**Background**

A builder of linear axes supplies a large manufacturer of packaging machines. Their terms are renewed in yearly price talks, and the mix of versions ordered changes with them. The builder needs a two-phase hybrid stepper motor with a holding brake, a single-turn absolute encoder and a plug connector, for horizontal and vertical axes.

**Goals**

- 200 full steps a turn.
- 5.9 N m continuously at 140 rpm, 6.8 N m peak, and at least 3 N m at 600 rpm.
- Without power, hold 4.26 N m with no more than 1 degree of free play at the shaft.
- Bear 220 N across the shaft at the middle of its free length, and 60 N along it.
- The brake can be exchanged on site without disturbing the rotor or losing the stored encoder zero.
- The encoder can be left out without changing any other made part.

**Constraints**

- NEMA 34 face: four M6 screws on a 69.5 mm square, put in from the motor's side; spigot 73 h8, 2 mm high; plain shaft 11 h6, 27 mm long.
- Body within 87 mm square, 170 mm behind the flange and 70 mm above the shaft axis, connector included. Mass up to 4.6 kg.
- The drive gives 48 V with 7.5 A rms or 12 A peak a phase, 24 V ±10% at up to 0.6 A for the brake, and 5 V with BiSS-C for the encoder.
- One existing cable carries everything. Its 14-way plug, two rows at 4.2 mm pitch, comes from the shaft's side above the body.
- Dry halls up to 40 °C, continuous duty, IP20.
- 10,000 a year.

The maker has presses, machining, grinding, winding, moulding and electronics assembly, with suppliers for castings, forgings, extrusions, sintered parts, rubber, springs, magnets, bearings, heat treatment and plating.

---

**Torque inside an 87 mm square**

The step angle fixes the rotor at 50 teeth, a pitch of 7.2 degrees. Eight poles at 45 degrees stand 6.25 pitches apart, so neighbouring poles are a quarter pitch out of step, which is what two phases need.

The width is the scarce thing. A tubular housing with a 3 mm wall would leave a yoke of 43.5 - 3 - 36 = 4.5 mm at the full 87 mm. Half the flux of a 10 mm pole has to pass there, so it needs 5 mm. I leave the tube out. The laminations are the outside of the motor, 85.8 mm square, with 6.9 mm of yoke at the flats. Four M4 tie screws clamp them between two end bells. The corners are hollowed to a radius of 5.75 mm about the mounting holes, so a 10 mm M6 head passes along the body.

A longer rotor on one magnet gains little. The ring's area, π/4 × (44² - 15.2²) = 1,340 mm², is limited by the diameter, and its flux would only spread over more teeth. I use two magnets and four cores of 13 mm. A third magnet with its two cores adds 28.5 mm, and 152 mm behind the flange would become 180.5, over the limit.

The shaft is austenitic stainless steel 303. A magnetic shaft of 15 mm would short each magnet with up to 177 mm² × 1.8 T = 0.32 mWb.

Each pole has 18 turns of 1.0 mm wire. I estimate 55 mV/rpm a phase, so the peak at 600 rpm is 55 × 600 × √2 = 47 V. With 19 turns it would be 49 V, above the supply. With 17 the hot motor would miss its peak torque by 0.15 N m.

The laminations are 0.5 mm electrical steel from progressive dies, 124 in the stator and 104 in the rotor. A tab in the rotor sheet's bore stands a quarter pitch off a tooth. Turning the sheet over moves its teeth by half a pitch, so one die makes all four cores.

**Nine hundredths of air**

Torque wants a small gap. I set 0.09 mm a side and add up what can push the rotor off centre: pilot 0.007, bearing seat 0.024 when hot, bearing 0.01, run-outs 0.015, side load 0.01, magnetic pull 0.015. That is 0.08 mm. Centring the bells on the outside of the stack would add the error of a punched and painted edge, and only 0.01 mm is left. So eight ribs on each bearing boss are turned to a light press in the honed stator bore, in the same chucking as the bearing seat.

The bells and brake housing are die-cast aluminium A380. The volume carries the dies, and cast iron would add roughly 0.5 kg in the bells alone, which breaks the mass limit. They have 0.4 mm of stock on turned faces, 0.5 degrees of draft on the body's sides and 2.5 in the rooms inside.

Two 6201 bearings stand 81 mm apart. The 220 N acts 21.5 mm ahead of the front one, which therefore carries 220 × 102.5 / 81 = 278 N. In the 11.5 mm grinding relief at its rear edge the bending stress is about 4,500 / 150 = 30 MPa. A circlip holds the front bearing in its bell. The rear one slides, pushed forward by a wave washer of 70 N, so a 60 N push on the shaft does not unseat the rotor.

**Holding without power**

The brake must close when the supply fails, so springs close it and a magnet opens it. With one friction face, a friction of 0.29 and a mean radius of 26.3 mm, 4.26 N m needs 559 N. I estimate the hot magnet's pull at 450 N with a worn disc, so that brake might not open. A disc gripped on both faces halves the force. Six springs of 54 N give 325 N, and 325 × 2 × 0.0263 × 0.4 = 6.8 N m. The rated torque needs a friction of only 0.25, or 0.29 with weak, relaxed springs.

The pot is turned from free-cutting steel. Armature and counter plate are blanked and ground, and the disc is a hot-pressed phenolic lining on a sintered, splined hub. Three brass sleeves of 8.95 mm stand between pot and counter plate. Less 4.0 of disc and 4.8 of armature, they leave a gap of 0.15 mm. They also take the armature's torque and lead the coil's heat to the bell. The gap cannot be adjusted, and a new disc is due at 0.25 mm.

The brake is a closed unit, tried on the bench. Three M3 screws, reached through holes in the pot, fix it to the rear bell. At 0.7 N m each clamps with about 1,170 N. Friction of 0.15 holds 525 N, against 6.8 N m / 32.5 mm = 209 N.

**One plug, and a way back in**

Loose splices between eight coils would be slow and bulky. The sixteen coil ends go into a ring board on the rear slot insulator, which joins four coils in series for each phase. Four 1 mm² leads run from it through a window in the bell and over a flat on the brake to a socket in the housing's end wall. The brake has its own socket there, and the encoder board a third. The bought 14-way insert lies flat above the body between a moulded cover and its lid. Slack in its harness lets the cover stand 45 mm off while the plugs are pulled.

An optical disc would sit close to friction dust. I choose a magnet on the shaft's end, facing a sensor board, with a steel shield between board and brake.

Assembly runs from the front bell: bearing and circlip, rotor, wound stator, wave washer, rear bell, tie screws. Rotor and stator attract strongly, so the shaft stands between centres while a guide lowers the stator. Hub, brake, housing, encoder and cover follow from behind.

Before a brake is changed, the load of a vertical axis must stand on a prop, since it would fall once the brake is off. The prop must stand on the axis's lower end and carry the whole load, and instructions packed with each spare brake must put it first; neither is in the model yet. To change a brake, the fitter takes off the cover, pulls the plugs and removes the housing with the encoder board still on it. He then lifts the phase socket off the brake's back, undoes the three screws and draws the brake off its hub. The 9 mm magnet holder passes the 12 mm bore of shield and brake. A dowel returns the housing within 0.05 degrees.

**Against the brief**

- 200 steps: met, 7.2 / 4 = 1.8 degrees.
- 5.9 N m at 140 rpm: to be tested; I estimate 6.5, or 6.3 with hot magnets.
- 6.8 N m peak: to be tested; I estimate 7.0 cold and 6.9 hot at 12 A. With 17 turns a pole, the hot motor would give 6.1 N m at 10.6 A and 6.65 at 12 A. With 18, 12 A acts like 12.7 A and adds about 0.7 × (6.65 - 6.1) / (12 - 10.6) = 0.28 N m, for 6% more heat in the phases. More would need a third magnet, for which there is no length, or more turns, which cost torque at 600 rpm.
- 3 N m at 600 rpm: to be tested; estimate 3.5.
- Brake torque: 6.8 N m at a friction of 0.4, to be tested with worn and hot linings.
- Free play: 0.08 / 11.25 in the spline and 0.2 / 32.5 in the armature's notches make 0.76 degrees of the 1 allowed. Whether tolerances and wear fit in the other 0.24 isn't shown; their limits must be set for hub, disc and armature.
- Shaft loads: met for strength. In the relief, 30 MPa of bending and 6,800 / 300 = 23 of torsion, tripled for the notch, make √(90² + 3 × 69²) = 150 MPa, against a fatigue strength of about 240. The front bearing's 278 N compare with 3,100 static. With the shaft upward, the rotor's weight of about 9 N uses nearly all of the 10 N that the washer has left over a 60 N push. The front bearing's press fit and circlip then back it up.
- Brake exchange, encoder zero and encoder option: met; the rotor stays in its bearings, the dowel restores the zero within 0.05 degrees, and no other made part changes without the encoder.
- Mounting face: sizes met, with 6.6 mm holes on 69.5, spigot 73 × 2 and shaft 11 × 27; the fits h8 and h6 must still go on the drawings.
- Cable: met in form, with 14 ways at 4.2 mm facing the shaft's side; the order of the contacts must be checked against the cable's.
- Size and mass: met, at 85.8 mm square, 152 mm behind the flange, 59.7 mm above the axis and 4.15 kg. The limits are 87, 170, 70 and 4.6.
- Brake supply: current met, 26.4 V / 49.2 ohm = 0.54 A at 20 °C, against 0.6. Release at 21.6 V with a hot coil and a worn disc is to be tested; I estimate 450 N of pull against at most 358 N of springs.
- Phase and encoder supply: designed for the given values; the encoder link is to be tested.
- IP20: met; the ring round the shaft is 3.5 mm wide, below the 12.5 mm probe.
- 40 °C, continuous: missed without cooling through the flange. Phases and brake give 2 × 7.5² × 0.286 + 12 = 44 W. Over 0.052 m² at 10 W/m²K that is 85 K, before the copper's resistance rises. At 120 °C it is 1.39 times as high, so 44 + 9 = 53 W give 102 K, or 142 °C. The loss in the laminations comes on top and grows with speed. The axis must draw heat through the flange to keep the class B winding below 130 °C. The size of its mounting plate is to be worked out and tested, and a vented guard must keep hands off the hot body.
- 10,000 a year: the dies and moulds suit it; not costed, which must be done for each version before the price talks.

The tightest points are the 0.01 mm left in the air gap and the brake gap that cannot be adjusted.

Four things still hold up the release:

1. Settle plate and guard, which the model doesn't have, with the axis builder, for the heat of the phases and of the laminations at up to 600 rpm.
2. Wind a stator and measure its peak torque hot, where the estimate is only 0.1 N m above the need.
3. Settle the prop with the axis builder and write the spare brake's instructions.
4. Set the limits for the free play, put the fits on the drawings and check the order of the contacts.

design.py (build123d, millimetres) builds the pieces and their assembly, and ends with product, the parts list, where each made piece names the folder of its shop programs. Its other words: bodies: what moves as one, the first standing still; joins: how the copies of a body hold; joints: a tree, each at 0 in the pose drawn; after: joints that move first; stops: copies that meet at the end of a range; springs: their two ends; cables: drawn only; order: each copy with the way it comes from, and how far; show: about six seconds of the product at work; stands: false if it is held, hung or bolted down; mounted: what a wall, door or bench holds; in_place: wound, tied or threaded where it sits; carries: the load of its use; yearly: how many are made in a year; spec: the ratings, loads, sizes and flows of such a product; drives: what moves each axis; tools: tool points with their payload. Part 1 of 2:

FILE: design.py
"""Two-phase hybrid stepper motor, frame 87, with holding brake and single-turn encoder.

Each piece is built about the shaft: its z runs from the flange toward the cover, and its y points up.
A name that ends in _AT is a station, the distance behind the flange face.
"""
import math
from functools import cache

from build123d import *


# Stations
SHAFT_OUT = 27
STATOR_AT = 17.5
SHEET = 0.5
STATOR_SHEETS = 124  # a sheet more or less brings each stack within 0.25 of its height
STACK = STATOR_SHEETS * SHEET
REAR_BELL_AT = STATOR_AT + STACK
REAR_BELL_L = 18.5
HOUSING_AT = REAR_BELL_AT + REAR_BELL_L
HOUSING_L = 33
COVER_AT = HOUSING_AT + HOUSING_L
COVER_L = 21

# Outline of the body, and the NEMA 34 mounting face
HALF = 42.9
LOBE_R = 4.5
TIE = (24.5, HALF - LOBE_R)
BOLT_SQUARE = 69.5
BOLT_D = 6.6
BOLT_MOUTH = 7.5
RELIEF_R = BOLT_SQUARE / 2 - TIE[0] - LOBE_R
FLANGE_T = 8
FLANGE_R = 5.3
FLANGE_EDGE = 1.5
SPIGOT_D = 73
SPIGOT_H = 2
OPENING_D = 18
POCKET_W = 9
POCKET_DEPTH = 4

# Die castings
STOCK = 0.4
OUTER_DRAFT = 0.5  # the flush sides of bells and housing lean a little
FLANGE_DRAFT = 1
INNER_DRAFT = 2.5
ROOM = 39.3  # half the width of the octagonal room in bells and housing
ROOM_R = 6
ROOT_R = 1.2
BOSS_D = 40  # bearing boss
RIB_W = 3.5  # eight ribs on the boss centre the bell in the stator
PILOT_L = 1.6
PILOT_TIGHT = 0.01  # the pilots are k6 in the stator's H6 bore, a light press
FRONT_FLOOR = 3.5
REAR_FLOOR = 15
HOUSING_FLOOR = 31
CORED_D = 5.2  # mouth of the cored holes in the lobes
REAR_CORED_L = 10
HOUSING_CORED_L = 26
REGISTER_D = 80  # rear bell in the brake housing
REGISTER_H = 1.5
PAD_D = 81.4  # brake housing in the cover
HUB_HOLE_D = 26
HOLDER_HOLE_D = 14
TAP_BOSS_D = 6.5
BRAKE_BOSS_H = 2.5
ENCODER_PAD = (40, 1.5)  # on the housing's end wall, for the threads of the board's screws
BELL_WINDOW = (22, 29.3, 38)  # passes the phase socket: width, from and to above the axis
HOUSING_WINDOWS = [(16.8, 30, 38), (10.4, -29.8, -21.8)]  # the mouths of the phase and brake sockets stand through them
DOWEL, DOWEL_PLACE = (2.5, 8), (-19.8, -39.5)  # ISO 2338; it clocks the housing, and so the encoder, within 0.05 degrees
DOWEL_IN, DOWEL_TIGHT, DOWEL_FREE = 4.5, DOWEL[0] - 0.02, DOWEL[0] + 0.03
CHAMFER = 0.5
NOSE_R = 0.4
SLIP = 0.04  # play of the housing's register

# Screws. All that go into metal have medium thread locker: M4 at 1.4 N m, M3 at 0.7, and 0.2 on the cover
M4, M4_CLEAR, M4_CORE = 4, 4.5, 3.3
M3, M3_CLEAR, M3_CORE = 3, 3.4, 2.5
MOUTH = 0.3  # chamfer at tapped holes and small seats
TIE_L = 85
TIE_THREAD = 14
TIE_TAPPED = 11
TIE_HEAD = (7, 2.6)  # ISO 1207 cheese head
TIE_SLOT = (1.2, 1.2)
M3_BORE = 6.1
HOUSING_SEAT = 29.5  # under the heads of the housing's screws
COVER_SEAT = 2.5

# Stator
BORE_D = 48
POLES = 8
POLE_W = 10
NECK = 28  # a pole's neck runs from here to the yoke
YOKE = 36
SHOE_TIP_R = 26.1
POLE_TEETH = 6
STATOR_PITCH = 7
STATOR_TOOTH = 2.3  # degrees
SHOE_ANGLE = ((POLE_TEETH - 1) * STATOR_PITCH + STATOR_TOOTH) / 2
SLOT_R = 1.6
LINER_PLAY = 0.1
LINER_T = 0.8
LINER_FROM = 25.5
LINER_L = STACK / 2 - 0.3
PLASTIC_DRAFT = 0.6
CAP_T = 1.2
COLLAR_T = 1.2
COLLAR_H = 10
LIP = (27.7, 29.1, 11)  # keeps the coil on its pole: from, to, width
COIL = (29.3, 34.7)  # along the pole
COIL_T = 3.9
COIL_PLAY = 1.25
WIRE_D = 1
FORWARD_POLES, REVERSE_POLES = (0, 1, 4, 5), (2, 3, 6, 7)  # phase A has the even poles; the sense of winding alternates in each phase
TAIL = (4.5, 31.8)  # a coil's two ends, beside and along the pole
RING_SEAT = 8  # ring board above the stack
RING_D = (52, 71.8)  # the collar centres it within 0.3; its bore is 1.1 clear of the rear bell's ribs, and its tab 0.7 of the wall
RING_TAB = (22, 38.2)
BOARD_T = 1.6
LEAD_H = 35.9  # the phase leads run at this height
LEAD_HOLE_D = 1.5
TAIL_HOLE_D = WIRE_D + 0.3
PHASE_SLEEVING = (2.6, 2, 18)
PHASE_SLEEVE_AT = REAR_BELL_AT + RING_SEAT + BOARD_T + 2

# Rotor: two stacks, 1.8 degrees a step
# All at their worst and to one side, the rotor is 0.08 off centre: pilot 0.007, H6 seat 0.014 and 0.01 more when hot,
# bearing 0.01, run-out of bell, bore and rotor 0.015, the rated 220 N 0.01, the magnets' pull 0.015.
AIR_GAP = 0.09
ROTOR_D = BORE_D - 2 * AIR_GAP
ROTOR_TEETH = 50
ROTOR_TOOTH = 2.3  # degrees
CORE_SHEETS = 26
CORE_L = CORE_SHEETS * SHEET
MAGNET = (44, 15.2, 2.5)
ROTOR_L = 4 * CORE_L + 2 * MAGNET[2]  # a sheet more or less in the last core brings the whole pack within 0.25
ROTOR_AT = STATOR_AT + (STACK - ROTOR_L) / 2
ROTOR_BORE = 15.04
TAB_W, TAB_R = 2.9, 6.4
SPACER_D, SPACER_L = 17.5, 5.5  # it backs the last core, and ends 1.5 short of the bearing's shoulder

# Bearings 6201 and their rings
BEARING = (12, 32, 10)
RING_FACE_D, RING_D_INSIDE = 16, 18.4  # the inner ring, at its faces and under the balls
SEAL_T, SEAL_SEAT = 0.7, 1.1
FRONT_BEARING_AT = 3
SHAFT_COLLAR_L = ROTOR_AT - FRONT_BEARING_AT - BEARING[2]
REAR_BEARING_AT = ROTOR_AT + ROTOR_L + SHAFT_COLLAR_L
SEAT_D = BEARING[1]  # H6
SHOULDER_D = 27
WAVE = (31.6, 26.4, 0.4, 1.6)  # outside, inside, sheet, working height (3.0 free, so it presses with about 70 N)
BORE_CLIP = (33.7, 1.3, 1.2)  # DIN 472: groove, its width, ring
SHAFT_CLIP = (9.6, 1.1, 1)  # DIN 471

# Shaft
OUTPUT_D = 11
CENTRE_D = 3.3
JOURNAL_D = BEARING[0] + 0.01  # m5, for bearings of clearance C3
SHAFT_COLLAR_D = 17.5  # the front bearing and the rotor pack stop on it
CORE_SEAT_D = 15
HUB_SEAT_D = 10.98
TAIL_D = 10
SHAFT_END_AT = COVER_AT + ENCODER_PAD[1] - 1
STEM_MOUTH = 5.8  # centre in the rear end
RELIEF_W = 1.3
GROOVE_W, GROOVE_R = 3, 6.2  # keyway under the cores
KEY = (4, 4, 8, 2.5, 1.8)  # DIN 6885: width, height, length, depth in the shaft and in the hub
KEYSEAT = (KEY[0] - 0.03, KEY[2] + 0.2)  # width P9 and length

# Brake: a closed unit, which is tried on the bench and then screwed to the rear bell by its counter plate
BRAKE_D = 74
BRAKE_FLAT = 33  # the phase leads lie over this flat
BRAKE_PCD = 65
SLEEVE_ANGLE, MOUNT_ANGLE = 19, 41
COUNTER_D, COUNTER_BORE, COUNTER_T = 75, 33, 2.8
COUNTER_SINK = 7  # leaves the heads under the plate's face
RECESS_D = COUNTER_D + 0.2  # the plate's seat in the rear bell
DISC_D, DISC_T, LINING_D = 57, 4, 48
DISC_WEB = 3.4
DISC_BOSS = (30, 2.3)  # it lengthens the spline into the counter plate's bore
ARMATURE_BORE, ARMATURE_T = 17.5, 4.8
BRAKE_GAP = 0.15  # sleeve less disc and armature, within 0.03; a new disc is due at 0.25
DISC_AT = HOUSING_AT + COUNTER_T
ARMATURE_AT = DISC_AT + DISC_T
BODY_AT = ARMATURE_AT + ARMATURE_T + BRAKE_GAP
BODY_L = 18.5
BODY_BACK_AT = BODY_AT + BODY_L
BODY_BORE = 12
COIL_POCKET = (36, 56, 13.5)
POCKET_EDGE = 0.2
ACCESS_D = 6  # the mounting screws go in through the closed brake
SPRING_POCKET = (7, 16)
SPRING_D, SPRING_WIRE, SPRING_COILS, SPRING_FREE = 6.6, 1.1, 10, 23.2  # six of 54 N
SPRING_L = SPRING_POCKET[1] + BRAKE_GAP
SLEEVE_D, SLEEVE_BORE = 6.5, 3.2
SLEEVE_L = BODY_AT - DISC_AT
SLEEVE_SPIGOT = (5.02, 3)  # pressed into the body
SLEEVE_SEAT = (5, 3.5)
BODY_TAPPED = 15
PLATE_SCREW = (25, 6.72)  # ISO 10642 M3: length and head; it starts in its thread while the springs are still free
NOTCH_W = SLEEVE_D + 0.2  # 0.35 degrees of play
HUB_AT = HOUSING_AT - 3
HUB_L, HUB_BORE, HUB_FLOAT = 9, 11, 0.1
SPLINE_TEETH, SPLINE_MODULE, SPLINE_FLANK = 18, 1.25, 25  # straight flanks, at that angle to the tooth's middle
SPLINE_D = (21.2, 23.8)  # root and tip of the hub
SPLINE_PLAY, SPLINE_CLEAR = 0.08, 0.25  # between the flanks, which is 0.4 degrees, and over the tips
BRAKE_LEAD_HOLE = 2.5
SLEEVING = (2.4, 1.5, BODY_L - COIL_POCKET[2])

# Plugs between the motor and the connector's harness: one row, keyed and latched
LINK_PITCH, LINK_T, LINK_R = 3.5, 5.5, 1
LINK_WALL, LINK_DEPTH, LINK_PLAY = 0.8, 5, 0.05
LINK_CATCH = (3, 0.7, 1.2)  # width, height, length
LINK_PLUG_L = 7
LINK_AT = COVER_AT + 4  # the sockets' mouths
PHASE_SOCKET_H, BRAKE_SOCKET_H = 34.25, -25.5
PHASE_BASE, PHASE_BASE_R = (19, 9), 1.6  # the phase socket's foot, which is shut in between the brake's body and the housing's end wall
PHASE_BASE_AT = HOUSING_AT + HOUSING_FLOOR - 0.2 - PHASE_BASE[1]
BASE_SEAT_W = PHASE_BASE[0] + 0.2

# Encoder: an option of this motor, which comes out without a change to any other piece
ENCODER_D = 38
ENCODER_PCD = 29
SHIELD_AT = COVER_AT + REGISTER_H + ENCODER_PAD[1]
SHIELD_T, SHIELD_BORE = 1, 12
POST = (6, 3.2, 5)
ENCODER_AT = SHIELD_AT + SHIELD_T + POST[2]
SENSOR_MAGNET = (6, 2.5)
HOLDER_D, HOLDER_L, STEM_D, STEM_L = 9, 6.4, 5, 5
HOLDER_STEM, HOLDER_POCKET = STEM_D - 0.04, SENSOR_MAGNET[0] + 0.1
SOCKET_H, SOCKET_PITCH, SOCKET_WAYS = 9, 2, 6
SOCKET, SOCKET_WALL, SOCKET_HOLE = (13.9, 7.6, 4.8), 0.6, 0.75  # side entry, to the sizes of JST PH
SOCKET_BACK = SOCKET_H - 1.35
PLUG, PLUG_FROM, PLUG_TIGHT = (12.6, 6.9, 3.6), SOCKET_BACK + 2.6, 0.04

# Cover and connector housing; heights are above the axis, lengths behind the cover's front
WALL = 2
SHELL_HALF, SHELL_BELLY_H, SHELL_R = 20.8, 47.5, 6
SEAM_H = 52.2
LID_HALF, LID_H, LID_R = 20.5, 59.7, 0.8
SHELL_NOTCH, LID_NOTCH = 16.1, 15.5
SHELL_WINDOW = (25.6, 29)  # widths under and behind the insert; the harness's three plugs go down through it
LEDGE = (6.5, 10)  # the insert rests on two ledges: from, to
LID_SCREW_X = 17.9
LID_SCREW_Z = (7, 16.6)
LID_BOSS_D, LID_PILOT, LID_PILOT_L, LID_HOLE, LID_BORE = 4.2, 1.45, 6, 1.9, 3.5
SHROUD_L = 13.9
SHROUD_T, SHROUD_HALF, SHROUD_H, SHROUD_FOOT = 1.5, 17.6, 56, 44.4
GUARD_GAP, GUARD_H, GUARD_NOSE = 6, 58.6, 1.2
SEAM_BREAK = 0.2
SCOOP = (14, 4, 0.8)  # in the lid's top, open to each side: from, width
SIDE_PAD = (0.3, 52.9, 56.6, 12)  # proud, from, to

# Mini-Fit Jr. plug housing, 2 x 7
PITCH, COLUMNS = 4.2, 7
INSERT_W, INSERT_T, INSERT_L = 30.6, 9.6, 23.9
INSERT_H = 49.5
INSERT_OUT = SHROUD_L - 1
INSERT_PLAY = 0.2
INSERT_AT = COVER_AT - INSERT_OUT
CAVITY, CAVITY_L, CAVITY_KEY = 3.8, 19.4, 1
KEYED = {1: (3, 4, 7), -1: (1, 2, 5, 6)}  # chamfered cavities of the upper and the lower row
CATCH = (3.4, 1.4)
EAR = (35.2, 2.4)  # its sprung panel ears are drawn solid
BARREL_D, PIN_W, PIN_L, LANCE, COLLAR = 2.2, 1.1, 16.4, 0.35, (3.2, 2)  # the contacts
POWER_LEAD, BRAKE_LEAD, SIGNAL_LEAD = 1.8, 1.3, 0.9  # over the insulation
POWER_CAVITIES = [(1, column) for column in (1, 2, 6, 7)]


def polar(radius, angle):
    return radius * math.cos(math.radians(angle)), radius * math.sin(math.radians(angle))


def turned(points, angle):
    """Corners (x, y) or (x, y, radius), turned about the axis."""
    c, s = polar(1, angle)
    return [(x * c - y * s, x * s + y * c, *rest) for x, y, *rest in points]


def around(points, count):
    return [p for k in range(count) for p in turned(points, 360 * k / count)]


def mirrored(points):
    """A whole outline from its half at +x."""
    return points + [(-x, *rest) for x, *rest in reversed(points)]


TIES = around([TIE], 4)
SPARE_LOBES = around([TIE[::-1]], 4)
BOLTS = around([(BOLT_SQUARE / 2, BOLT_SQUARE / 2)], 4)
SLEEVES = around([polar(BRAKE_PCD / 2, SLEEVE_ANGLE)], 3)
BRAKE_SCREWS = around([polar(BRAKE_PCD / 2, MOUNT_ANGLE)], 3)
SPRINGS = around([(BRAKE_PCD / 2, 0)], 6)
BRAKE_LEADS = mirrored([(LINK_PITCH / 2, BRAKE_SOCKET_H)])
BOARD_SCREWS = around([(0, -ENCODER_PCD / 2)], 3)
PHASE_LEADS = [(k * PITCH, LEAD_H) for k in (-2, -1, 1, 2)]
COIL_TAILS = around(mirrored([TAIL]), POLES)
SOCKET_PINS = [((k - (SOCKET_WAYS - 1) / 2) * SOCKET_PITCH, SOCKET_H) for k in range(SOCKET_WAYS)]
LID_SCREWS = [(side * LID_SCREW_X, z) for side in (-1, 1) for z in LID_SCREW_Z]
CAVITIES = {(row, column): (((COLUMNS + 1) / 2 - column) * PITCH, row * PITCH / 2) for row in KEYED for column in range(1, COLUMNS + 1)}
UP = (Align.CENTER, Align.CENTER, Align.MIN)
DOWN = (Align.CENTER, Align.CENTER, Align.MAX)


def outline(points):
    """A face through corners (x, y) or (x, y, radius)."""
    area = sum(a[0] * b[1] - b[0] * a[1] for a, b in zip(points, points[1:] + points[:1]))
    with BuildSketch() as sketch:
        Polygon(*[p[:2] for p in points[:: 1 if area > 0 else -1]], align=None)
        for radius in sorted({p[2] for p in points if len(p) > 2}):
            corners = sketch.vertices()
            fillet([corners.sort_by_distance(p[:2])[0] for p in points if p[2:] == (radius,)], radius)
    return sketch.face()


def disc(diameter):
    return Face(Wire.make_circle(diameter / 2))


def box_corners(x0, x1, y0, y1, *radius):
    return [(x0, y0, *radius), (x1, y0, *radius), (x1, y1, *radius), (x0, y1, *radius)]


def drafted(face, start, end, angle):
    """The face drawn along z from start to end, narrowing by the draft angle."""
    with BuildPart() as prism:
        root = Plane((0, 0, start), z_dir=(0, 0, end - start))
        extrude(Pos(0, 0, start) * face, amount=abs(end - start), dir=root.z_dir)
        draft(prism.faces().filter_by(Plane.XY, reverse=True), root, angle)
    return prism.part


def cone(diameter, start, end, angle):
    """A round boss or core pin, narrowing from start to end."""
    tip = diameter / 2 - abs(end - start) * math.tan(math.radians(angle))
    return spun([(0, start), (diameter / 2, start), (tip, end), (0, end)])


def spun(points):
    """A solid of revolution about z, through corners (r, z) or (r, z, radius)."""
    with BuildPart() as ring:
        revolve(Plane.XZ * outline(points), Axis.Z)
    return ring.part


def end_edges(part, end):
    return part.faces().filter_by(Plane.XY).sort_by(Axis.Z)[end].outer_wire().edges()


def body_corners(inset=0.0):
    """The square with relieved corners that bells, stator, housing and cover share."""
    flat, step = HALF - inset, TIE[0] + LOBE_R - inset
    return around([(flat, step, LOBE_R - inset), (step, step, RELIEF_R + inset), (step, flat, LOBE_R - inset)], 4)


def octagon(half, *radius):
    return around([(half, half * math.tan(math.pi / POLES), *radius)], POLES)


# Castings


def cored_room(rim, floor):
    """The octagonal room of a bell or the housing."""
    with BuildPart() as room:
        add(drafted(outline(octagon(ROOM, ROOM_R)), rim, floor, INNER_DRAFT))
        fillet(end_edges(room.part, -1 if floor > rim else 0), ROOT_R)
    return room.part


def filleted_boss(diameter, floor, top):
    way, foot = math.copysign(1, top - floor), diameter / 2 + abs(top - floor) * math.tan(math.radians(5))
    return spun([(0, floor - way), (foot + 1, floor - way), (foot + 1, floor), (foot, floor, 0.6), (diameter / 2, top), (0, top)])


def bearing_boss(floor, top):
    """The boss on a bell's floor, with its eight centring ribs."""
    way = math.copysign(1, top - floor)
    lean = abs(top - floor) * math.tan(math.radians(INNER_DRAFT))
    foot = BOSS_D / 2 + lean
    rib = outline(box_corners(BOSS_D / 2 - 3, BORE_D / 2 + STOCK + lean, -RIB_W / 2 - lean, RIB_W / 2 + lean, 1.5))
    with BuildPart() as boss:
        add(cone(2 * foot, floor, top, INNER_DRAFT))
        one = drafted(rib, floor, top, INNER_DRAFT)
        with PolarLocations(0, POLES):
            add(one)
        fillet([e for e in boss.edges() if abs(e.center().Z - (floor + top) / 2) < 1 and math.hypot(e.center().X, e.center().Y) < foot and abs(e.center().Y) > 0.1], ROOT_R)
        root = end_edges(boss.part, 0 if way > 0 else -1)
        add(spun([(0, floor - way), (NECK, floor - way), (NECK, floor), (0, floor)]))
        fillet([e for e in boss.edges() if any((e.center() - r.center()).length < 0.01 for r in root)], ROOT_R - 0.4)
    return boss.part


def cored_seat(top, floor):
    lean = abs(top - floor) * math.tan(math.radians(2))
    return spun([(0, top), (SEAT_D / 2 - STOCK, top), (SEAT_D / 2 - STOCK - lean, floor, ROOT_R), (0, floor)])


def window_face(width, low, high):
    return outline(box_corners(-width / 2, width / 2, low, high, 1.5))


@cache
def front_bell_casting():
    """As it leaves the die: parted at the back of the flange, with its middle closed."""
    face, rim, top = -STOCK, STATOR_AT + STOCK, STATOR_AT + PILOT_L + STOCK
    lean = (POCKET_DEPTH + 1) * math.tan(math.radians(INNER_DRAFT))
    with BuildPart() as pocket:
        with BuildSketch(Plane.XY.offset(-1)):
            with Locations((TIE[0], TIE[1] + POCKET_W / 2)):
                SlotCenterToCenter(POCKET_W, POCKET_W + 2 * lean, rotation=90)
        extrude(amount=POCKET_DEPTH + 1, taper=INNER_DRAFT)
        fillet(end_edges(pocket.part, -1), 0.8)
    with BuildPart() as bell:
        add(drafted(outline(box_corners(-HALF, HALF, -HALF, HALF, FLANGE_R)), FLANGE_T, face, FLANGE_DRAFT))
        with PolarLocations(0, 4):
            add(pocket.part, mode=Mode.SUBTRACT)
        fillet(end_edges(bell.part, 0), FLANGE_EDGE)
        add(filleted_boss(SPIGOT_D + 2 * STOCK, face, -SPIGOT_H - STOCK))
        add(drafted(outline(body_corners()), FLANGE_T, rim, OUTER_DRAFT))
        add(cored_room(rim, FRONT_FLOOR), mode=Mode.SUBTRACT)
        add(bearing_boss(FRONT_FLOOR, top))
        add(cored_seat(top, FRONT_BEARING_AT + STOCK), mode=Mode.SUBTRACT)
        with Locations(BOLTS):
            add(cone(BOLT_D - STOCK, face, FLANGE_T, INNER_DRAFT), mode=Mode.SUBTRACT)
        with Locations(TIES):
            add(cone(M4_CLEAR - STOCK, rim, POCKET_DEPTH, 2), mode=Mode.SUBTRACT)
        with Locations(SPARE_LOBES):
            add(cone(CORED_D, rim, POCKET_DEPTH, INNER_DRAFT), mode=Mode.SUBTRACT)
    return bell.part


# What the lathe takes off the bells and the housing, as corners (r, z)
CLEAR_R = 62
CLIP_AT = FRONT_BEARING_AT + BEARING[2]
REAR_SEAT_FLOOR = REAR_BEARING_AT + BEARING[2] + WAVE[3] - REAR_BELL_AT


def stator_side(face, way):
    """The pilot in the stator's bore, and the rim that bears on the stack."""
    pilot, top, under = (BORE_D + PILOT_TIGHT) / 2, face + way * PILOT_L, face - way * 0.3
    return [(SEAT_D / 2, top), (pilot - 0.3, top), (pilot, top - way * 0.3), (pilot, under, NOSE_R), (pilot + 3, under), (pilot + 8, face), (CLEAR_R, face)]


def seat_mouth(face, way):
    top = face + way * PILOT_L
    return [(SEAT_D / 2 + CHAMFER, top), (SEAT_D / 2, top - way * CHAMFER)]


FRONT_INSIDE = stator_side(STATOR_AT, 1)
FRONT_SEAT = seat_mouth(STATOR_AT, 1) + [(SEAT_D / 2, FRONT_BEARING_AT, NOSE_R), (SHOULDER_D / 2, FRONT_BEARING_AT), (SHOULDER_D / 2, FRONT_BEARING_AT - 0.6, NOSE_R), (OPENING_D / 2, FRONT_BEARING_AT - 0.6)]
FRONT_OUTSIDE = [(OPENING_D / 2, -SPIGOT_H), (SPIGOT_D / 2 - CHAMFER, -SPIGOT_H), (SPIGOT_D / 2, CHAMFER - SPIGOT_H), (SPIGOT_D / 2, 0, NOSE_R), (CLEAR_R, 0)]
FRONT_OPENING = [(OPENING_D / 2 + CHAMFER, -SPIGOT_H), (OPENING_D / 2, CHAMFER - SPIGOT_H), (OPENING_D / 2, FRONT_BEARING_AT)]
REAR_INSIDE = stator_side(0, -1)
REAR_SEAT = seat_mouth(0, -1) + [(SEAT_D / 2, REAR_SEAT_FLOOR, 0.2), (HUB_HOLE_D / 2, REAR_SEAT_FLOOR), (HUB_HOLE_D / 2, REAR_BELL_L + 1)]
RING_TOP = REAR_BELL_L + REGISTER_H
REAR_OUTSIDE = [(RECESS_D / 2, RING_TOP), ((REGISTER_D - SLIP) / 2 - CHAMFER, RING_TOP), ((REGISTER_D - SLIP) / 2, RING_TOP - CHAMFER), ((REGISTER_D - SLIP) / 2, REAR_BELL_L, NOSE_R), (CLEAR_R, REAR_BELL_L)]
REAR_RECESS = [(RECESS_D / 2 + CHAMFER, RING_TOP), (RECESS_D / 2, RING_TOP - CHAMFER), (RECESS_D / 2, REAR_BELL_L, 0.2), (HUB_HOLE_D / 2 - 1, REAR_BELL_L)]
HOUSING_MOUTH = [(ROOM - 1, 0), (CLEAR_R, 0)]
HOUSING_REGISTER = [(REGISTER_D / 2 + CHAMFER, 0), (REGISTER_D / 2, CHAMFER), (REGISTER_D / 2, REGISTER_H + 1, NOSE_R), (ROOM - 1, REGISTER_H + 1)]
PAD_TOP = HOUSING_L + REGISTER_H
ENCODER_SEAT = PAD_TOP + ENCODER_PAD[1]
HOUSING_OUTSIDE = [
    (HOLDER_HOLE_D / 2 - 1, ENCODER_SEAT), (ENCODER_PAD[0] / 2 - CHAMFER, ENCODER_SEAT), (ENCODER_PAD[0] / 2, ENCODER_SEAT - CHAMFER), (ENCODER_PAD[0] / 2, PAD_TOP, NOSE_R),
    (PAD_D / 2 - CHAMFER, PAD_TOP), (PAD_D / 2, PAD_TOP - CHAMFER), (PAD_D / 2, HOUSING_L, NOSE_R), (CLEAR_R, HOUSING_L),
]


def faced(points, way):
    """All that lies beyond an outside contour."""
    far = points[0][1] + 5 * way
    return spun(points + [(points[-1][0], far), (points[0][0], far)])


def bored(points, way):
    """All that lies within an inside contour."""
    far = points[0][1] + 5 * way
    return spun(points + [(0, points[-1][1]), (0, far), (points[0][0], far)])


def drilled(diameter, start, end):
    """A blind hole that ends in the drill's point."""
    point = math.copysign(diameter / 2 / math.tan(math.radians(59)), end - start)
    return spun([(0, start), (diameter / 2, start), (diameter / 2, end), (0, end + point)])


def mouth(diameter, face, way):
    """The lead-in of a hole that runs that way from the face."""
    return cone(diameter + 2 * MOUTH, face, face + way * 2 * MOUTH, 45)


def make_front_bell():
    with BuildPart() as bell:
        add(front_bell_casting())
        add([faced(FRONT_INSIDE, 1), bored(FRONT_SEAT, 1), faced(FRONT_OUTSIDE, -1), bored(FRONT_OPENING, -1)], mode=Mode.SUBTRACT)
        with Locations((0, 0, CLIP_AT)):
            Cylinder(BORE_CLIP[0] / 2, BORE_CLIP[1], align=UP, mode=Mode.SUBTRACT)
        with Locations(Plane.XY.reverse()):
            with Locations(BOLTS):
                CounterSinkHole(BOLT_D / 2, BOLT_MOUTH / 2, depth=FLANGE_T, counter_sink_angle=90)
        with Locations(TIES):
            Hole(M4_CLEAR / 2)
    return bell.part


@cache
def rear_bell_casting():
    """Parted at its back, with its middle closed."""
    rim, top, back = -STOCK, -PILOT_L - STOCK, REAR_BELL_L + STOCK
    inner, outer = RECESS_D / 2 - STOCK, REGISTER_D / 2 + STOCK
    with BuildPart() as bell:
        add(drafted(outline(body_corners()), back, rim, OUTER_DRAFT))
        add(cored_room(rim, REAR_FLOOR), mode=Mode.SUBTRACT)
        add(bearing_boss(REAR_FLOOR, top))
        add(cored_seat(top, REAR_SEAT_FLOOR - STOCK), mode=Mode.SUBTRACT)
        with Locations(BRAKE_SCREWS):
            add(filleted_boss(TAP_BOSS_D, REAR_FLOOR, REAR_FLOOR - BRAKE_BOSS_H))
        add(spun([(inner - 0.2, back), (outer + 0.2, back), (outer, RING_TOP + STOCK), (inner, RING_TOP + STOCK)]))
        add(drafted(outline(box_corners(-BELL_WINDOW[0] / 2 - 1, BELL_WINDOW[0] / 2 + 1, BELL_WINDOW[1], HALF)), RING_TOP + STOCK, back, 5), mode=Mode.SUBTRACT)
        add(drafted(window_face(*BELL_WINDOW), REAR_FLOOR - ROOT_R, back, INNER_DRAFT), mode=Mode.SUBTRACT)
        with Locations(TIES):
            add(cone(M4 - 1, rim, REAR_CORED_L - 2, 2), mode=Mode.SUBTRACT)
        with Locations(SPARE_LOBES):
            add(cone(CORED_D, rim, REAR_CORED_L, INNER_DRAFT), mode=Mode.SUBTRACT)
    return bell.part


def make_rear_bell():
    with BuildPart() as bell:
        add(rear_bell_casting())
        add([faced(REAR_INSIDE, -1), bored(REAR_SEAT, -1), faced(REAR_OUTSIDE, 1), bored(REAR_RECESS, 1)], mode=Mode.SUBTRACT)
        with Locations(TIES):
            add([Solid.make_cylinder(M4 / 2, TIE_TAPPED), drilled(M4_CORE, 0, TIE_TAPPED + 2.5), mouth(M4, 0, 1)], mode=Mode.SUBTRACT)
        with Locations(SPARE_LOBES + BRAKE_SCREWS):
            Hole(M3 / 2)
            add(mouth(M3, REAR_BELL_L, -1), mode=Mode.SUBTRACT)
        with Locations(DOWEL_PLACE):
            add([drilled(DOWEL_TIGHT, REAR_BELL_L, REAR_BELL_L - DOWEL_IN - 1), mouth(DOWEL_TIGHT, REAR_BELL_L, -1)], mode=Mode.SUBTRACT)
    return bell.part


def housing_windows():
    """They run on through the fillet of the floor, which would leave a knife edge."""
    return [drafted(window_face(*window), PAD_TOP + STOCK, HOUSING_FLOOR - ROOT_R, INNER_DRAFT) for window in HOUSING_WINDOWS]


@cache
def brake_housing_casting():
    """A cup that is parted at its back."""
    rim, back, top = -STOCK, HOUSING_L + STOCK, PAD_TOP + STOCK
    with BuildPart() as housing:
        add(drafted(outline(body_corners()), back, rim, OUTER_DRAFT))
        add(cone(PAD_D + 3 * STOCK, back, top, 5))
        add(cone(ENCODER_PAD[0] + 3 * STOCK, top, ENCODER_SEAT + STOCK, 5))
        add([cored_room(rim, HOUSING_FLOOR), *housing_windows()], mode=Mode.SUBTRACT)
        with Locations(TIES):
            add(cone(CORED_D, rim, HOUSING_CORED_L, 2), mode=Mode.SUBTRACT)
        with Locations(SPARE_LOBES):
            add([cone(CORED_D, rim, HOUSING_SEAT, 1.7), cone(M3_BORE + 0.3, back, HOUSING_SEAT, INNER_DRAFT)], mode=Mode.SUBTRACT)
    return housing.part


def make_brake_housing():
    with BuildPart() as housing:
        add(brake_housing_casting())
        add([faced(HOUSING_MOUTH, -1), bored(HOUSING_REGISTER, -1), faced(HOUSING_OUTSIDE, 1)], mode=Mode.SUBTRACT)
        Hole(HOLDER_HOLE_D / 2)
        for places, face in ((TIES, HOUSING_L), (BOARD_SCREWS, ENCODER_SEAT)):
            with Locations(places):
                Hole(M3 / 2)
                add(mouth(M3, face, -1), mode=Mode.SUBTRACT)
        with Locations(DOWEL_PLACE):
            add([drilled(DOWEL_FREE, 0, DOWEL_IN + 0.5), mouth(DOWEL_FREE, 0, 1)], mode=Mode.SUBTRACT)
    return housing.part


def make_dowel_pin():
    with BuildPart() as pin:
        Cylinder(DOWEL[0] / 2, DOWEL[1], align=UP)
        chamfer(pin.edges().filter_by(GeomType.CIRCLE), DOWEL[0] / 10)
    return pin.part


def make_tie_screw():
    head, high = TIE_HEAD[0] / 2, TIE_HEAD[1]
    with BuildPart() as screw:
        add(spun([(0, 0), (head, 0, 0.3), (head, high, 0.2), (M4 / 2, high, 0.2), (M4 / 2, high + TIE_L - CHAMFER), (M4 / 2 - CHAMFER, high + TIE_L), (0, high + TIE_L)]))
        Box(2 * TIE_HEAD[0], TIE_SLOT[0], TIE_SLOT[1], align=UP, mode=Mode.SUBTRACT)
    return screw.part


# Stator


def both_sides(half):
    """A slot's outline from its half beside the pole on +x."""
    return half + turned([(x, -y, *rest) for x, y, *rest in reversed(half)], 360 / POLES)


def slot_corners():
    """The punch for one winding slot, with its mouth."""
    half = [polar(BORE_D / 2 - 1, SHOE_ANGLE), (*polar(SHOE_TIP_R, SHOE_ANGLE), 0.3), (NECK, POLE_W / 2, SLOT_R), (YOKE, POLE_W / 2, SLOT_R)]
    whole = both_sides(half)
    return whole[:4] + octagon(YOKE, SLOT_R)[:1] + whole[4:]


def liner_corners(inset, inner):
    """A slot drawn in by inset, and cut off at the distance inner along each pole."""
    u, v = polar(SHOE_TIP_R, SHOE_ANGLE)
    slope = (v - POLE_W / 2) / (NECK - u)
    lift, side, radius = inset * math.hypot(1, slope), POLE_W / 2 + inset, SLOT_R - inset
    half = [(inner, POLE_W / 2 + (NECK - inner) * slope + lift), (NECK + (lift - inset) / slope, side, radius), (YOKE - inset, side, radius)]
    whole = both_sides(half)
    return octagon(inner)[:1] + whole[:3] + octagon(YOKE - inset, radius)[:1] + whole[3:]


def gap_corners(radius, angle, depth):
    """The punch for the gap between two teeth, so many degrees wide at the radius: a vee with a round root."""
    x, y = polar(radius, angle / 2)
    past = 0.2
    return [(x - past * depth, -y * (1 + past)), (x + depth, 0, 0.45), (x - past * depth, y * (1 + past))]


STATOR_GAPS = [
    turned(gap_corners(BORE_D / 2, STATOR_PITCH - STATOR_TOOTH, 2.2), 360 * pole / POLES + (k - (POLE_TEETH - 2) / 2) * STATOR_PITCH)
    for pole in range(POLES)
    for k in range(POLE_TEETH - 1)
]


def make_stator_lamination():
    slot, gaps = outline(slot_corners()), [outline(gap) for gap in STATOR_GAPS]
    with BuildPart() as sheet:
        with BuildSketch():
            add(outline(body_corners()))
            Circle(BORE_D / 2, mode=Mode.SUBTRACT)
            with PolarLocations(0, POLES):
                add(slot, mode=Mode.SUBTRACT)
            add(gaps, mode=Mode.SUBTRACT)
            with Locations(TIES + SPARE_LOBES):
                Circle(M4_CLEAR / 2, mode=Mode.SUBTRACT)
        extrude(amount=SHEET)
    return sheet.part


def liner(inset, inner):
    """A tapered prism that hangs in a slot from the stack's end."""
    lean = LINER_L * math.tan(math.radians(PLASTIC_DRAFT))
    with BuildPart() as prism:
        loft([outline(liner_corners(inset, inner)), Pos(0, 0, -LINER_L) * outline(liner_corners(inset + lean, inner + lean))], ruled=True)
    return prism.part


def make_slot_insulator():
    """Lines half of each slot, caps the poles, and carries the ring board in its collar."""
    outside, open_at = YOKE + COLLAR_T + 0.2, LINER_FROM - 0.4
    sleeve, room = liner(LINER_PLAY, LINER_FROM), liner(LINER_PLAY + LINER_T, open_at)
    opening = outline(liner_corners(LINER_PLAY + LINER_T, open_at))
    lip = drafted(outline(box_corners(LIP[0], LIP[1], -LIP[2] / 2, LIP[2] / 2)), CAP_T, RING_SEAT, 1)
    with BuildPart() as insulator:
        add(drafted(outline(octagon(outside, 2)), 0, COLLAR_H, 1))
        add(drafted(outline(octagon(YOKE + 0.2, 1)), COLLAR_H, CAP_T, 1), mode=Mode.SUBTRACT)
        extrude(outline(octagon(LINER_FROM)), amount=CAP_T, mode=Mode.SUBTRACT)
        with Locations((0, YOKE, RING_SEAT - 2)):  # notch for the board's tab and its lead ends
            Box(RING_TAB[0] + 0.4, 6, COLLAR_H, align=UP, mode=Mode.SUBTRACT)
        with PolarLocations(0, POLES):
            add([sleeve, lip])
            add([room, Solid.extrude(opening, (0, 0, CAP_T))], mode=Mode.SUBTRACT)
    return insulator.part


def make_coil():
    """18 turns round the top pole; the two ends stand up through the ring board."""
    # The turns spread over half of each slot; they are drawn as a block
    wide, long = POLE_W + 2 * COIL_PLAY, STACK + 2 * CAP_T
    with BuildPart() as coil:
        with BuildSketch(Plane.XZ.offset(-COIL[1])):
            RectangleRounded(wide + 2 * COIL_T, long + 2 * COIL_T, COIL_T + 0.3)
            RectangleRounded(wide, long, 0.3, mode=Mode.SUBTRACT)
        extrude(amount=COIL[1] - COIL[0])
        with BuildSketch(Plane.XY.offset(long / 2 + COIL_T)):
            with Locations(mirrored([TAIL])):
                Circle(WIRE_D / 2)
        extrude(amount=RING_SEAT + BOARD_T + 0.6 - CAP_T - COIL_T)
    return coil.part


def ring_board_face():
    with BuildSketch() as ring:
        Circle(RING_D[1] / 2)
        add(outline(box_corners(-RING_TAB[0] / 2, RING_TAB[0] / 2, RING_D[0] / 2, RING_TAB[1], 1)))
        fillet([v for v in ring.vertices() if abs(math.hypot(v.X, v.Y) - RING_D[1] / 2) < 0.01 and v.Y > 1], 1)
        Circle(RING_D[0] / 2, mode=Mode.SUBTRACT)
    return ring.face()


def make_phase_sleeve():
    """Guards a phase lead through the rear bell and past the brake's plates; stiff with the stator's varnish, the four hold their socket in line with the bell's window."""
    return tube(*PHASE_SLEEVING)


def make_ring_board():
    with BuildPart() as board:
        extrude(ring_board_face(), amount=BOARD_T)
        with Locations(COIL_TAILS):
            Hole(TAIL_HOLE_D / 2)
        with Locations(PHASE_LEADS):
            Hole(LEAD_HOLE_D / 2)
    return board.part


# Rotor

# The tab stands a quarter pitch off a tooth, so a lamination that is turned over lies half a pitch on.
# A comb in the tooth gaps takes out the tab's play while the bond cures.
ROTOR_GAPS = [turned(gap_corners(ROTOR_D / 2, 360 / ROTOR_TEETH - ROTOR_TOOTH, -2.4), 90 + (k + 0.25) * 360 / ROTOR_TEETH) for k in range(ROTOR_TEETH)]


def make_rotor_lamination():
    gaps = [outline(gap) for gap in ROTOR_GAPS]
    with BuildPart() as sheet:
        with BuildSketch():
            Circle(ROTOR_D / 2)
            add(gaps, mode=Mode.SUBTRACT)
            Circle(ROTOR_BORE / 2, mode=Mode.SUBTRACT)
            add(outline(box_corners(-TAB_W / 2, TAB_W / 2, TAB_R, ROTOR_BORE, 0.3)))
        extrude(amount=SHEET / 2, both=True)
    return sheet.part


def tube(outside, inside, length):
    with BuildPart() as ring:
        Cylinder(outside / 2, length, align=UP)
        Hole(inside / 2)
    return ring.part


def make_rotor_magnet():
    return tube(*MAGNET)


def make_rotor_spacer():
    with BuildPart() as spacer:
        add(tube(SPACER_D, ROTOR_BORE, SPACER_L))
        chamfer(spacer.edges().filter_by(GeomType.CIRCLE).filter_by(lambda e: e.radius < SPACER_D / 2 - 0.1), 0.2)
    return spacer.part


SHOULDERS = (FRONT_BEARING_AT + BEARING[2], REAR_BEARING_AT)
SHAFT_CLIP_AT = HUB_AT + HUB_L + HUB_FLOAT
KEY_AT = HUB_AT + HUB_L / 2
SHAFT_RELIEFS = [(JOURNAL_D - 0.5, SHOULDERS[0] - RELIEF_W), (JOURNAL_D - 0.5, SHOULDERS[1])]


def shaft_front(stock=0.0):
    """From the tip to the collar; stock is left for grinding."""
    out, journal, collar = OUTPUT_D / 2 + stock, JOURNAL_D / 2 + stock, SHAFT_COLLAR_D / 2
    return [(out - CHAMFER - stock, -SHAFT_OUT), (out, CHAMFER + stock - SHAFT_OUT), (out, FRONT_BEARING_AT - 1.5), (journal, FRONT_BEARING_AT - 0.5), (journal, SHOULDERS[0]), (collar - MOUTH, SHOULDERS[0]), (collar, SHOULDERS[0] + MOUTH)]


def shaft_rear(stock=0.0):
    """From the rear end to the collar."""
    tail, hub, journal, seat = TAIL_D / 2, HUB_SEAT_D / 2 + stock, JOURNAL_D / 2 + stock, CORE_SEAT_D / 2 + stock
    lead, ease = 0.2 + stock, 0.05  # the journal ends in a shallow cone, which leaves the hub a shoulder
    return [
        (tail - CHAMFER, SHAFT_END_AT), (tail, SHAFT_END_AT - CHAMFER), (tail, SHAFT_CLIP_AT), (hub - lead, SHAFT_CLIP_AT), (hub, SHAFT_CLIP_AT - lead),
        (hub, HUB_AT), (JOURNAL_D / 2 - ease, HUB_AT), (journal, HUB_AT - 10 * (ease + stock)), (journal, SHOULDERS[1]), (seat - lead, SHOULDERS[1]), (seat, SHOULDERS[1] - lead),
        (seat, ROTOR_AT + stock), (SHAFT_COLLAR_D / 2, ROTOR_AT + stock),
    ]


def centre_depth(diameter):
    return diameter / 2 / math.tan(math.radians(30))


def make_shaft():
    front = [(0, centre_depth(CENTRE_D) - SHAFT_OUT), (CENTRE_D / 2, -SHAFT_OUT)]
    rear = [(STEM_MOUTH / 2, SHAFT_END_AT), (0, SHAFT_END_AT - centre_depth(STEM_MOUTH))]
    with BuildPart() as shaft:
        add(spun(front + shaft_front() + shaft_rear()[::-1] + rear))
        for diameter, start, wide in [(*relief, RELIEF_W) for relief in SHAFT_RELIEFS] + [(SHAFT_CLIP[0], SHAFT_CLIP_AT, SHAFT_CLIP[1])]:
            with Locations((0, 0, start)):
                add(tube(CORE_SEAT_D, diameter, wide), mode=Mode.SUBTRACT)
        add(drilled(STEM_D, SHAFT_END_AT, SHAFT_END_AT - STEM_L - 1), mode=Mode.SUBTRACT)
        with Locations((0, GROOVE_R, SHOULDERS[0])):
            Box(GROOVE_W, GROOVE_W, SHOULDERS[1] - SHOULDERS[0], align=(Align.CENTER, Align.MIN, Align.MIN), mode=Mode.SUBTRACT)
        with BuildSketch(Plane.XZ.offset(KEY[3] - HUB_BORE / 2)):
            with Locations((0, KEY_AT)):
                SlotOverall(KEYSEAT[1], KEYSEAT[0], rotation=90)
        extrude(amount=-KEY[1], mode=Mode.SUBTRACT)
    return shaft.part


def bearing_ring(half):
    return spun(half + [(r, BEARING[2] - z, *rest) for r, z, *rest in reversed(half)])


def make_bearing_inner_ring():
    bore, face, race, corner, step = BEARING[0] / 2, RING_FACE_D / 2, RING_D_INSIDE / 2, 0.9, SEAL_SEAT + 0.2
    return bearing_ring([(bore, corner), (bore + corner, 0), (face, 0), (face, step), (race, step)])


def make_bearing_outer_ring():
    # Balls and cage are part of this solid
    outer, land, race = BEARING[1] / 2, SHOULDER_D / 2, RING_D_INSIDE / 2 + 0.05
    return bearing_ring([(outer, 0, 0.6), (land, 0), (land, SEAL_SEAT), (race, SEAL_SEAT)])


def make_bearing_seal():
    return tube(SHOULDER_D, RING_FACE_D + 0.1, SEAL_T)


def make_wave_washer():
    outside, inside, sheet, high = WAVE
    high += 0.3  # drawn into the floor of the seat, on which it presses
    turns, wave = [math.radians(10 * i) for i in range(36)], (high - sheet) / 2
    rims = [Edge.make_spline([(d / 2 * math.cos(a), d / 2 * math.sin(a), wave + wave * math.cos(3 * a)) for a in turns], periodic=True) for d in (inside, outside)]
    with BuildPart() as washer:
        extrude(Face.make_surface_from_curves(*rims), amount=sheet, dir=(0, 0, 1))
    return washer.part


def make_bore_circlip():
    outer, lug, back, hole, gap = BORE_CLIP[0] / 2, 5.4, 3.2, 2.5, 6.6
    reach, across = outer - lug + hole, gap / 2 + hole
    turn = math.asin(across / reach)
    with BuildPart() as ring:
        with BuildSketch() as flat:
            Circle(outer + back)
            with Locations((0, -0.2 * back)):
                Circle(outer - 0.8 * back, mode=Mode.SUBTRACT)
            with Locations(Rot(0, 0, math.degrees(turn))):
                with Locations((-gap / 4, -outer)):
                    Rectangle(2 * hole + gap / 2, 2 * lug)
            mirror(about=Plane.YZ)
            Circle(outer, mode=Mode.INTERSECT)
            Rectangle(gap, 2 * outer, align=(Align.CENTER, Align.MAX), mode=Mode.SUBTRACT)
            fillet(flat.vertices(), 0.2 * back)
            with Locations(mirrored([(across, -reach * math.cos(turn))])):
                Circle(hole / 2, mode=Mode.SUBTRACT)
        extrude(amount=BORE_CLIP[2])
    return ring.part


def make_shaft_circlip():
    inner, lug, back, hole, wide, gap = SHAFT_CLIP[0] / 2, 3.3, 1.8, 1.5, 3, 2.4
    across = gap / 2 + wide / 2
    with BuildPart() as ring:
        with BuildSketch() as flat:
            with Locations((0, 0.2 * back)):
                Circle(inner + 0.8 * back)
            with Locations(mirrored([(across, -0.6 * inner)])):
                Rectangle(wide, inner + lug, align=(Align.CENTER, Align.MAX))
            Circle(inner + lug, mode=Mode.INTERSECT)
            Circle(inner, mode=Mode.SUBTRACT)
            Rectangle(gap, inner + 2 * lug, align=(Align.CENTER, Align.MAX), mode=Mode.SUBTRACT)
            fillet(flat.vertices(), 0.15 * back)
            with Locations(mirrored([(across, -math.sqrt((inner + lug - hole) ** 2 - across**2))])):
                Circle(hole / 2, mode=Mode.SUBTRACT)
        extrude(amount=SHAFT_CLIP[2])
    return ring.part


def make_key():
    with BuildPart() as key:
        with BuildSketch():
            SlotOverall(KEY[2], KEY[0])
        extrude(amount=KEY[1])
        chamfer(end_edges(key.part, 0) + end_edges(key.part, -1), 0.2)
    return key.part


# Brake


def square(width, radius):
    return box_corners(-width / 2, width / 2, -width / 2, width / 2, radius)


def spline_corners(play=0.0, clear=0.0):
    """The hub's teeth; with play and clearance, the disc's hole. One tooth stands over the keyway."""
    pitch, slope = SPLINE_TEETH * SPLINE_MODULE / 2, math.tan(math.radians(SPLINE_FLANK))
    half = (math.pi * SPLINE_MODULE / 2 + play) / 2
    flank = [(half + (pitch - y) * slope, y, 0.2) for y in (d / 2 + clear for d in SPLINE_D)]
    return around(mirrored(flank), SPLINE_TEETH)


def hub_bore_face(bore):
    with BuildSketch() as hole:
        Circle(bore / 2)
        add(outline(box_corners(-KEY[0] / 2 - 0.01, KEY[0] / 2 + 0.01, 0, HUB_BORE / 2 + KEY[4], 0.2)))
    return hole.face()


def pressed_hub(bore):
    """The teeth are chamfered at both ends; each chamfer ends in a land, so that the punches have no feather edge."""
    lead, root, land, past = 0.5, SPLINE_D[0] / 2 + 0.4, SPLINE_D[1] / 2 - 0.3, SPLINE_D[1] / 2 + 1
    end = [(0, 0), (root, 0), (land, lead), (past, lead)]
    with BuildPart() as hub:
        extrude(outline(spline_corners()), amount=HUB_L)
        add(spun(end + [(r, HUB_L - z) for r, z in reversed(end)]), mode=Mode.INTERSECT)
        extrude(hub_bore_face(bore), amount=HUB_L, mode=Mode.SUBTRACT)
    return hub.part


def make_brake_hub():
    with BuildPart() as hub:
        add(pressed_hub(HUB_BORE))
        add(mouth(HUB_BORE, 0, 1), mode=Mode.SUBTRACT)
    return hub.part


def pressed_disc(stock):
    """Only the outer ring rubs, and has stock for facing; the bore is the broach's pilot, with a lead-in for the hub."""
    rim, lining, face, web = DISC_D / 2, LINING_D / 2, DISC_T / 2 + stock, DISC_WEB / 2
    bore, boss, nose = SPLINE_D[0] / 2, DISC_BOSS[0] / 2, -DISC_T / 2 - DISC_BOSS[1]
    half = [(lining - 0.5, web), (lining + stock, face), (rim - 0.1, face)]
    middle = [(boss + 0.3, -web), (boss, nose), (bore + 1.2, nose), (bore + 0.1, nose + 0.7), (bore, 0), (bore + 0.05, web)]
    return spun(half + [(rim, 0)] + [(r, -z) for r, z in reversed(half)] + middle)


def make_friction_disc():
    """It floats along the hub's spline."""
    with BuildPart() as lining:
        add(pressed_disc(0))
        extrude(outline(spline_corners(SPLINE_PLAY, SPLINE_CLEAR)), amount=2 * DISC_T, both=True, mode=Mode.SUBTRACT)
    return lining.part


def flatted(outside, inside, length):
    """A ring of the brake, with its flat on top."""
    with BuildPart() as ring:
        add(tube(outside, inside, length))
        split(bisect_by=Plane.XZ.offset(-BRAKE_FLAT), keep=Keep.TOP)
    return ring.part

def make_counter_plate():
    """Three countersunk screws hold it on the sleeves, and three more screws hold it on the rear bell."""
    with BuildPart() as plate:
        add(flatted(COUNTER_D, COUNTER_BORE, COUNTER_T))
        with Locations(BRAKE_SCREWS):
            Hole(M3_CLEAR / 2)
        with Locations(Plane.XY.reverse()):
            with Locations([(x, -y) for x, y in SLEEVES]):
                CounterSinkHole(M3_CLEAR / 2, COUNTER_SINK / 2, counter_sink_angle=90)
    return plate.part


def make_armature():
    """Three notches ride on the sleeves, which take the braking torque; the other three pass the mounting screws."""
    with BuildPart() as plate:
        add(flatted(BRAKE_D, ARMATURE_BORE, ARMATURE_T))
        with BuildSketch():
            for angle in (SLEEVE_ANGLE, MOUNT_ANGLE):
                with PolarLocations(BRAKE_PCD / 2 + NOTCH_W / 2, len(SLEEVES), start_angle=angle):
                    SlotCenterToCenter(NOTCH_W, NOTCH_W)
        extrude(amount=ARMATURE_T, mode=Mode.SUBTRACT)
    return plate.part


SPIGOT_END = SLEEVE_L + SLEEVE_SPIGOT[1]
SLEEVE_SIDE = [(SLEEVE_SPIGOT[0] / 2 - MOUTH, SPIGOT_END), (SLEEVE_SPIGOT[0] / 2, SPIGOT_END - MOUTH), (SLEEVE_SPIGOT[0] / 2, SLEEVE_L), (SLEEVE_D / 2, SLEEVE_L), (SLEEVE_D / 2, MOUTH), (SLEEVE_D / 2 - MOUTH, 0)]


def make_brake_sleeve():
    """Its shoulder sets the air gap; it also leads the coil's heat to the rear bell."""
    return spun([(SLEEVE_BORE / 2, SPIGOT_END), *SLEEVE_SIDE, (SLEEVE_BORE / 2, 0)])


BASE_SEAT_H = PHASE_SOCKET_H - LINK_T / 2
BASE_SEAT_DEPTH = BODY_BACK_AT - PHASE_BASE_AT


def make_brake_body():
    """The pot of the electromagnet; its pole face is z = 0."""
    with BuildPart() as body:
        add(tube(BRAKE_D, BODY_BORE, BODY_L))
        chamfer(end_edges(body.part, 0) + end_edges(body.part, -1), CHAMFER)
        split(bisect_by=Plane.XZ.offset(-BRAKE_FLAT), keep=Keep.TOP)
        add(tube(COIL_POCKET[1], COIL_POCKET[0], COIL_POCKET[2]), mode=Mode.SUBTRACT)
        with Locations(SPRINGS):
            Cylinder(SPRING_POCKET[0] / 2, SPRING_POCKET[1], align=UP, mode=Mode.SUBTRACT)
        with Locations(SLEEVES):
            Cylinder(SLEEVE_SEAT[0] / 2, SLEEVE_SEAT[1] + 0.5, align=UP, mode=Mode.SUBTRACT)
            Cylinder(M3 / 2, BODY_TAPPED, align=UP, mode=Mode.SUBTRACT)
            Hole(M3_CORE / 2)
        mouths = body.edges().filter_by(GeomType.CIRCLE).group_by(Axis.Z)[0]
        chamfer([e for e in mouths if round(2 * e.radius, 2) in (*COIL_POCKET[:2], SPRING_POCKET[0], SLEEVE_SEAT[0])], POCKET_EDGE)
        with Locations(BRAKE_SCREWS):
            Hole(ACCESS_D / 2)
        with Locations(BRAKE_LEADS):
            Hole(BRAKE_LEAD_HOLE / 2)
        seat = outline(box_corners(-BASE_SEAT_W / 2, BASE_SEAT_W / 2, BASE_SEAT_H, HALF, PHASE_BASE_R))
        extrude(Pos(0, 0, BODY_L) * seat, amount=-BASE_SEAT_DEPTH, mode=Mode.SUBTRACT)
    return body.part


def make_brake_coil():
    """1,220 turns of 0.28 mm, 49.2 ohm, potted 0.5 below the pole face."""
    return tube(COIL_POCKET[1] - 0.2, COIL_POCKET[0] + 0.2, COIL_POCKET[2] - 0.5)


def make_lead_sleeve():
    """Guards a lead of the brake coil through the body's back."""
    return tube(*SLEEVING)


def make_brake_spring():
    return tube(SPRING_D, SPRING_D - 2 * SPRING_WIRE, SPRING_L)


# Plugs of the phases and the brake: a socket's mouth is z = 0, and its plug comes from +z; the contacts inside are left out


def link_face(ways):
    half = (ways * LINK_PITCH + 1.5) / 2
    return outline(box_corners(-half, half, -LINK_T / 2, LINK_T / 2, LINK_R))


def link_key(ways, inset):
    """The socket's hollow or the plug's nose; two cut corners let it in one way only."""
    half, high = (ways * LINK_PITCH + 1.5) / 2 - inset, LINK_T / 2 - inset
    return outline(mirrored([(half, -high), (half, high - 1), (half - 1, high)]))


def link_socket(ways, length):
    wide, high, long = LINK_CATCH
    under = -LINK_T / 2
    with BuildPart() as socket:
        extrude(link_face(ways), amount=-length)
        chamfer(end_edges(socket.part, -1), MOUTH)
        extrude(link_key(ways, LINK_WALL), amount=-LINK_DEPTH, mode=Mode.SUBTRACT)
        extrude(Plane.YZ * outline([(under, -MOUTH), (under - high, -long), (under, -long)]), amount=wide / 2, both=True)
    return socket.part


def link_plug(ways):
    """Its latch springs over the socket's catch."""
    wide, high, long = LINK_CATCH
    under, hook, tip = -LINK_T / 2, -long - LINK_PLAY, -long - 1
    arm = under - high - 0.1
    latch = [(under, LINK_PLUG_L - 1.5), (arm, LINK_PLUG_L - 1.5), (arm, hook), (under - 0.1, hook), (under - 0.1, hook - 0.3), (arm, tip), (arm - 0.8, tip), (arm - 0.8, LINK_PLUG_L), (under, LINK_PLUG_L)]
    with BuildPart() as plug:
        extrude(link_face(ways), amount=LINK_PLUG_L)
        extrude(link_key(ways, LINK_WALL + LINK_PLAY), amount=0.2 - LINK_DEPTH, dir=(0, 0, 1))
        extrude(Plane.YZ * outline(latch), amount=wide / 2, both=True)
    return plug.part


def make_phase_socket():
    length = LINK_AT - PHASE_BASE_AT
    with BuildPart() as socket:
        add(link_socket(len(PHASE_LEADS), length))
        with BuildSketch(Plane.XY.offset(-length)):
            RectangleRounded(PHASE_BASE[0], LINK_T, PHASE_BASE_R)
        extrude(amount=PHASE_BASE[1])
    return socket.part


def make_phase_plug():
    return link_plug(len(PHASE_LEADS))


def make_brake_socket():
    return link_socket(len(BRAKE_LEADS), LINK_AT - BODY_BACK_AT)


def make_brake_plug():
    return link_plug(len(BRAKE_LEADS))


# Encoder


def make_magnet_holder():
    head, stem, pocket, floor = HOLDER_D / 2, HOLDER_STEM / 2, HOLDER_POCKET / 2, HOLDER_L - SENSOR_MAGNET[1]
    return spun([(0, -STEM_L), (stem - MOUTH, -STEM_L), (stem, MOUTH - STEM_L), (stem, 0), (head, 0), (head, HOLDER_L - MOUTH), (head - MOUTH, HOLDER_L), (pocket + MOUTH, HOLDER_L), (pocket, HOLDER_L - MOUTH), (pocket, floor), (0, floor)])


def make_sensor_magnet():
    with BuildPart() as magnet:
        Cylinder(SENSOR_MAGNET[0] / 2, SENSOR_MAGNET[1], align=UP)
        chamfer(magnet.edges().filter_by(GeomType.CIRCLE), 0.15)
    return magnet.part


def make_shield():
    with BuildPart() as shield:
        add(tube(ENCODER_D, SHIELD_BORE, SHIELD_T))
        with Locations(BOARD_SCREWS):
            Hole(M3_CLEAR / 2)
    return shield.part


def make_board_spacer():
    return tube(*POST)


def make_encoder_board():
    """Its top, with the sensor in the middle, faces the magnet."""
    with BuildPart() as board:
        Cylinder(ENCODER_D / 2, BOARD_T, align=UP)
        with Locations(BOARD_SCREWS):
            Hole(POST[1] / 2)
        with Locations(SOCKET_PINS):
            Hole(SOCKET_HOLE / 2)
    return board.part


def make_encoder_socket():
    with BuildPart() as socket:
        extrude(outline(box_corners(-SOCKET[0] / 2, SOCKET[0] / 2, SOCKET_BACK, SOCKET_BACK + SOCKET[1])), amount=SOCKET[2])
        with Locations((0, PLUG_FROM, SOCKET_WALL)):
            Box(PLUG[0] - PLUG_TIGHT, SOCKET[1], PLUG[2], align=(Align.CENTER, Align.MIN, Align.MIN), mode=Mode.SUBTRACT)
            Box(PLUG[0] / 2, SOCKET[1], SOCKET[2], align=(Align.CENTER, Align.MIN, Align.MIN), mode=Mode.SUBTRACT)  # keyway
        with Locations(SOCKET_PINS):
            Box(0.5, 0.5, BOARD_T + 1, align=DOWN)
    return socket.part


def make_encoder_plug():
    with BuildPart() as plug:
        Box(PLUG[0], PLUG[1], PLUG[2], align=(Align.CENTER, Align.MIN, Align.MIN))
        Box(PLUG[0] / 2 - 0.2, PLUG[1], SOCKET[2] - SOCKET_WALL, align=(Align.CENTER, Align.MIN, Align.MIN))  # key
    return plug.part


# Cover and connector


def downward(x, height, z):
    """A place in the connector housing, with z pointing down into it."""
    return Pos(x, height, z) * Rot(90, 0, 0)


SHELL_FLOOR = INSERT_H - INSERT_T / 2
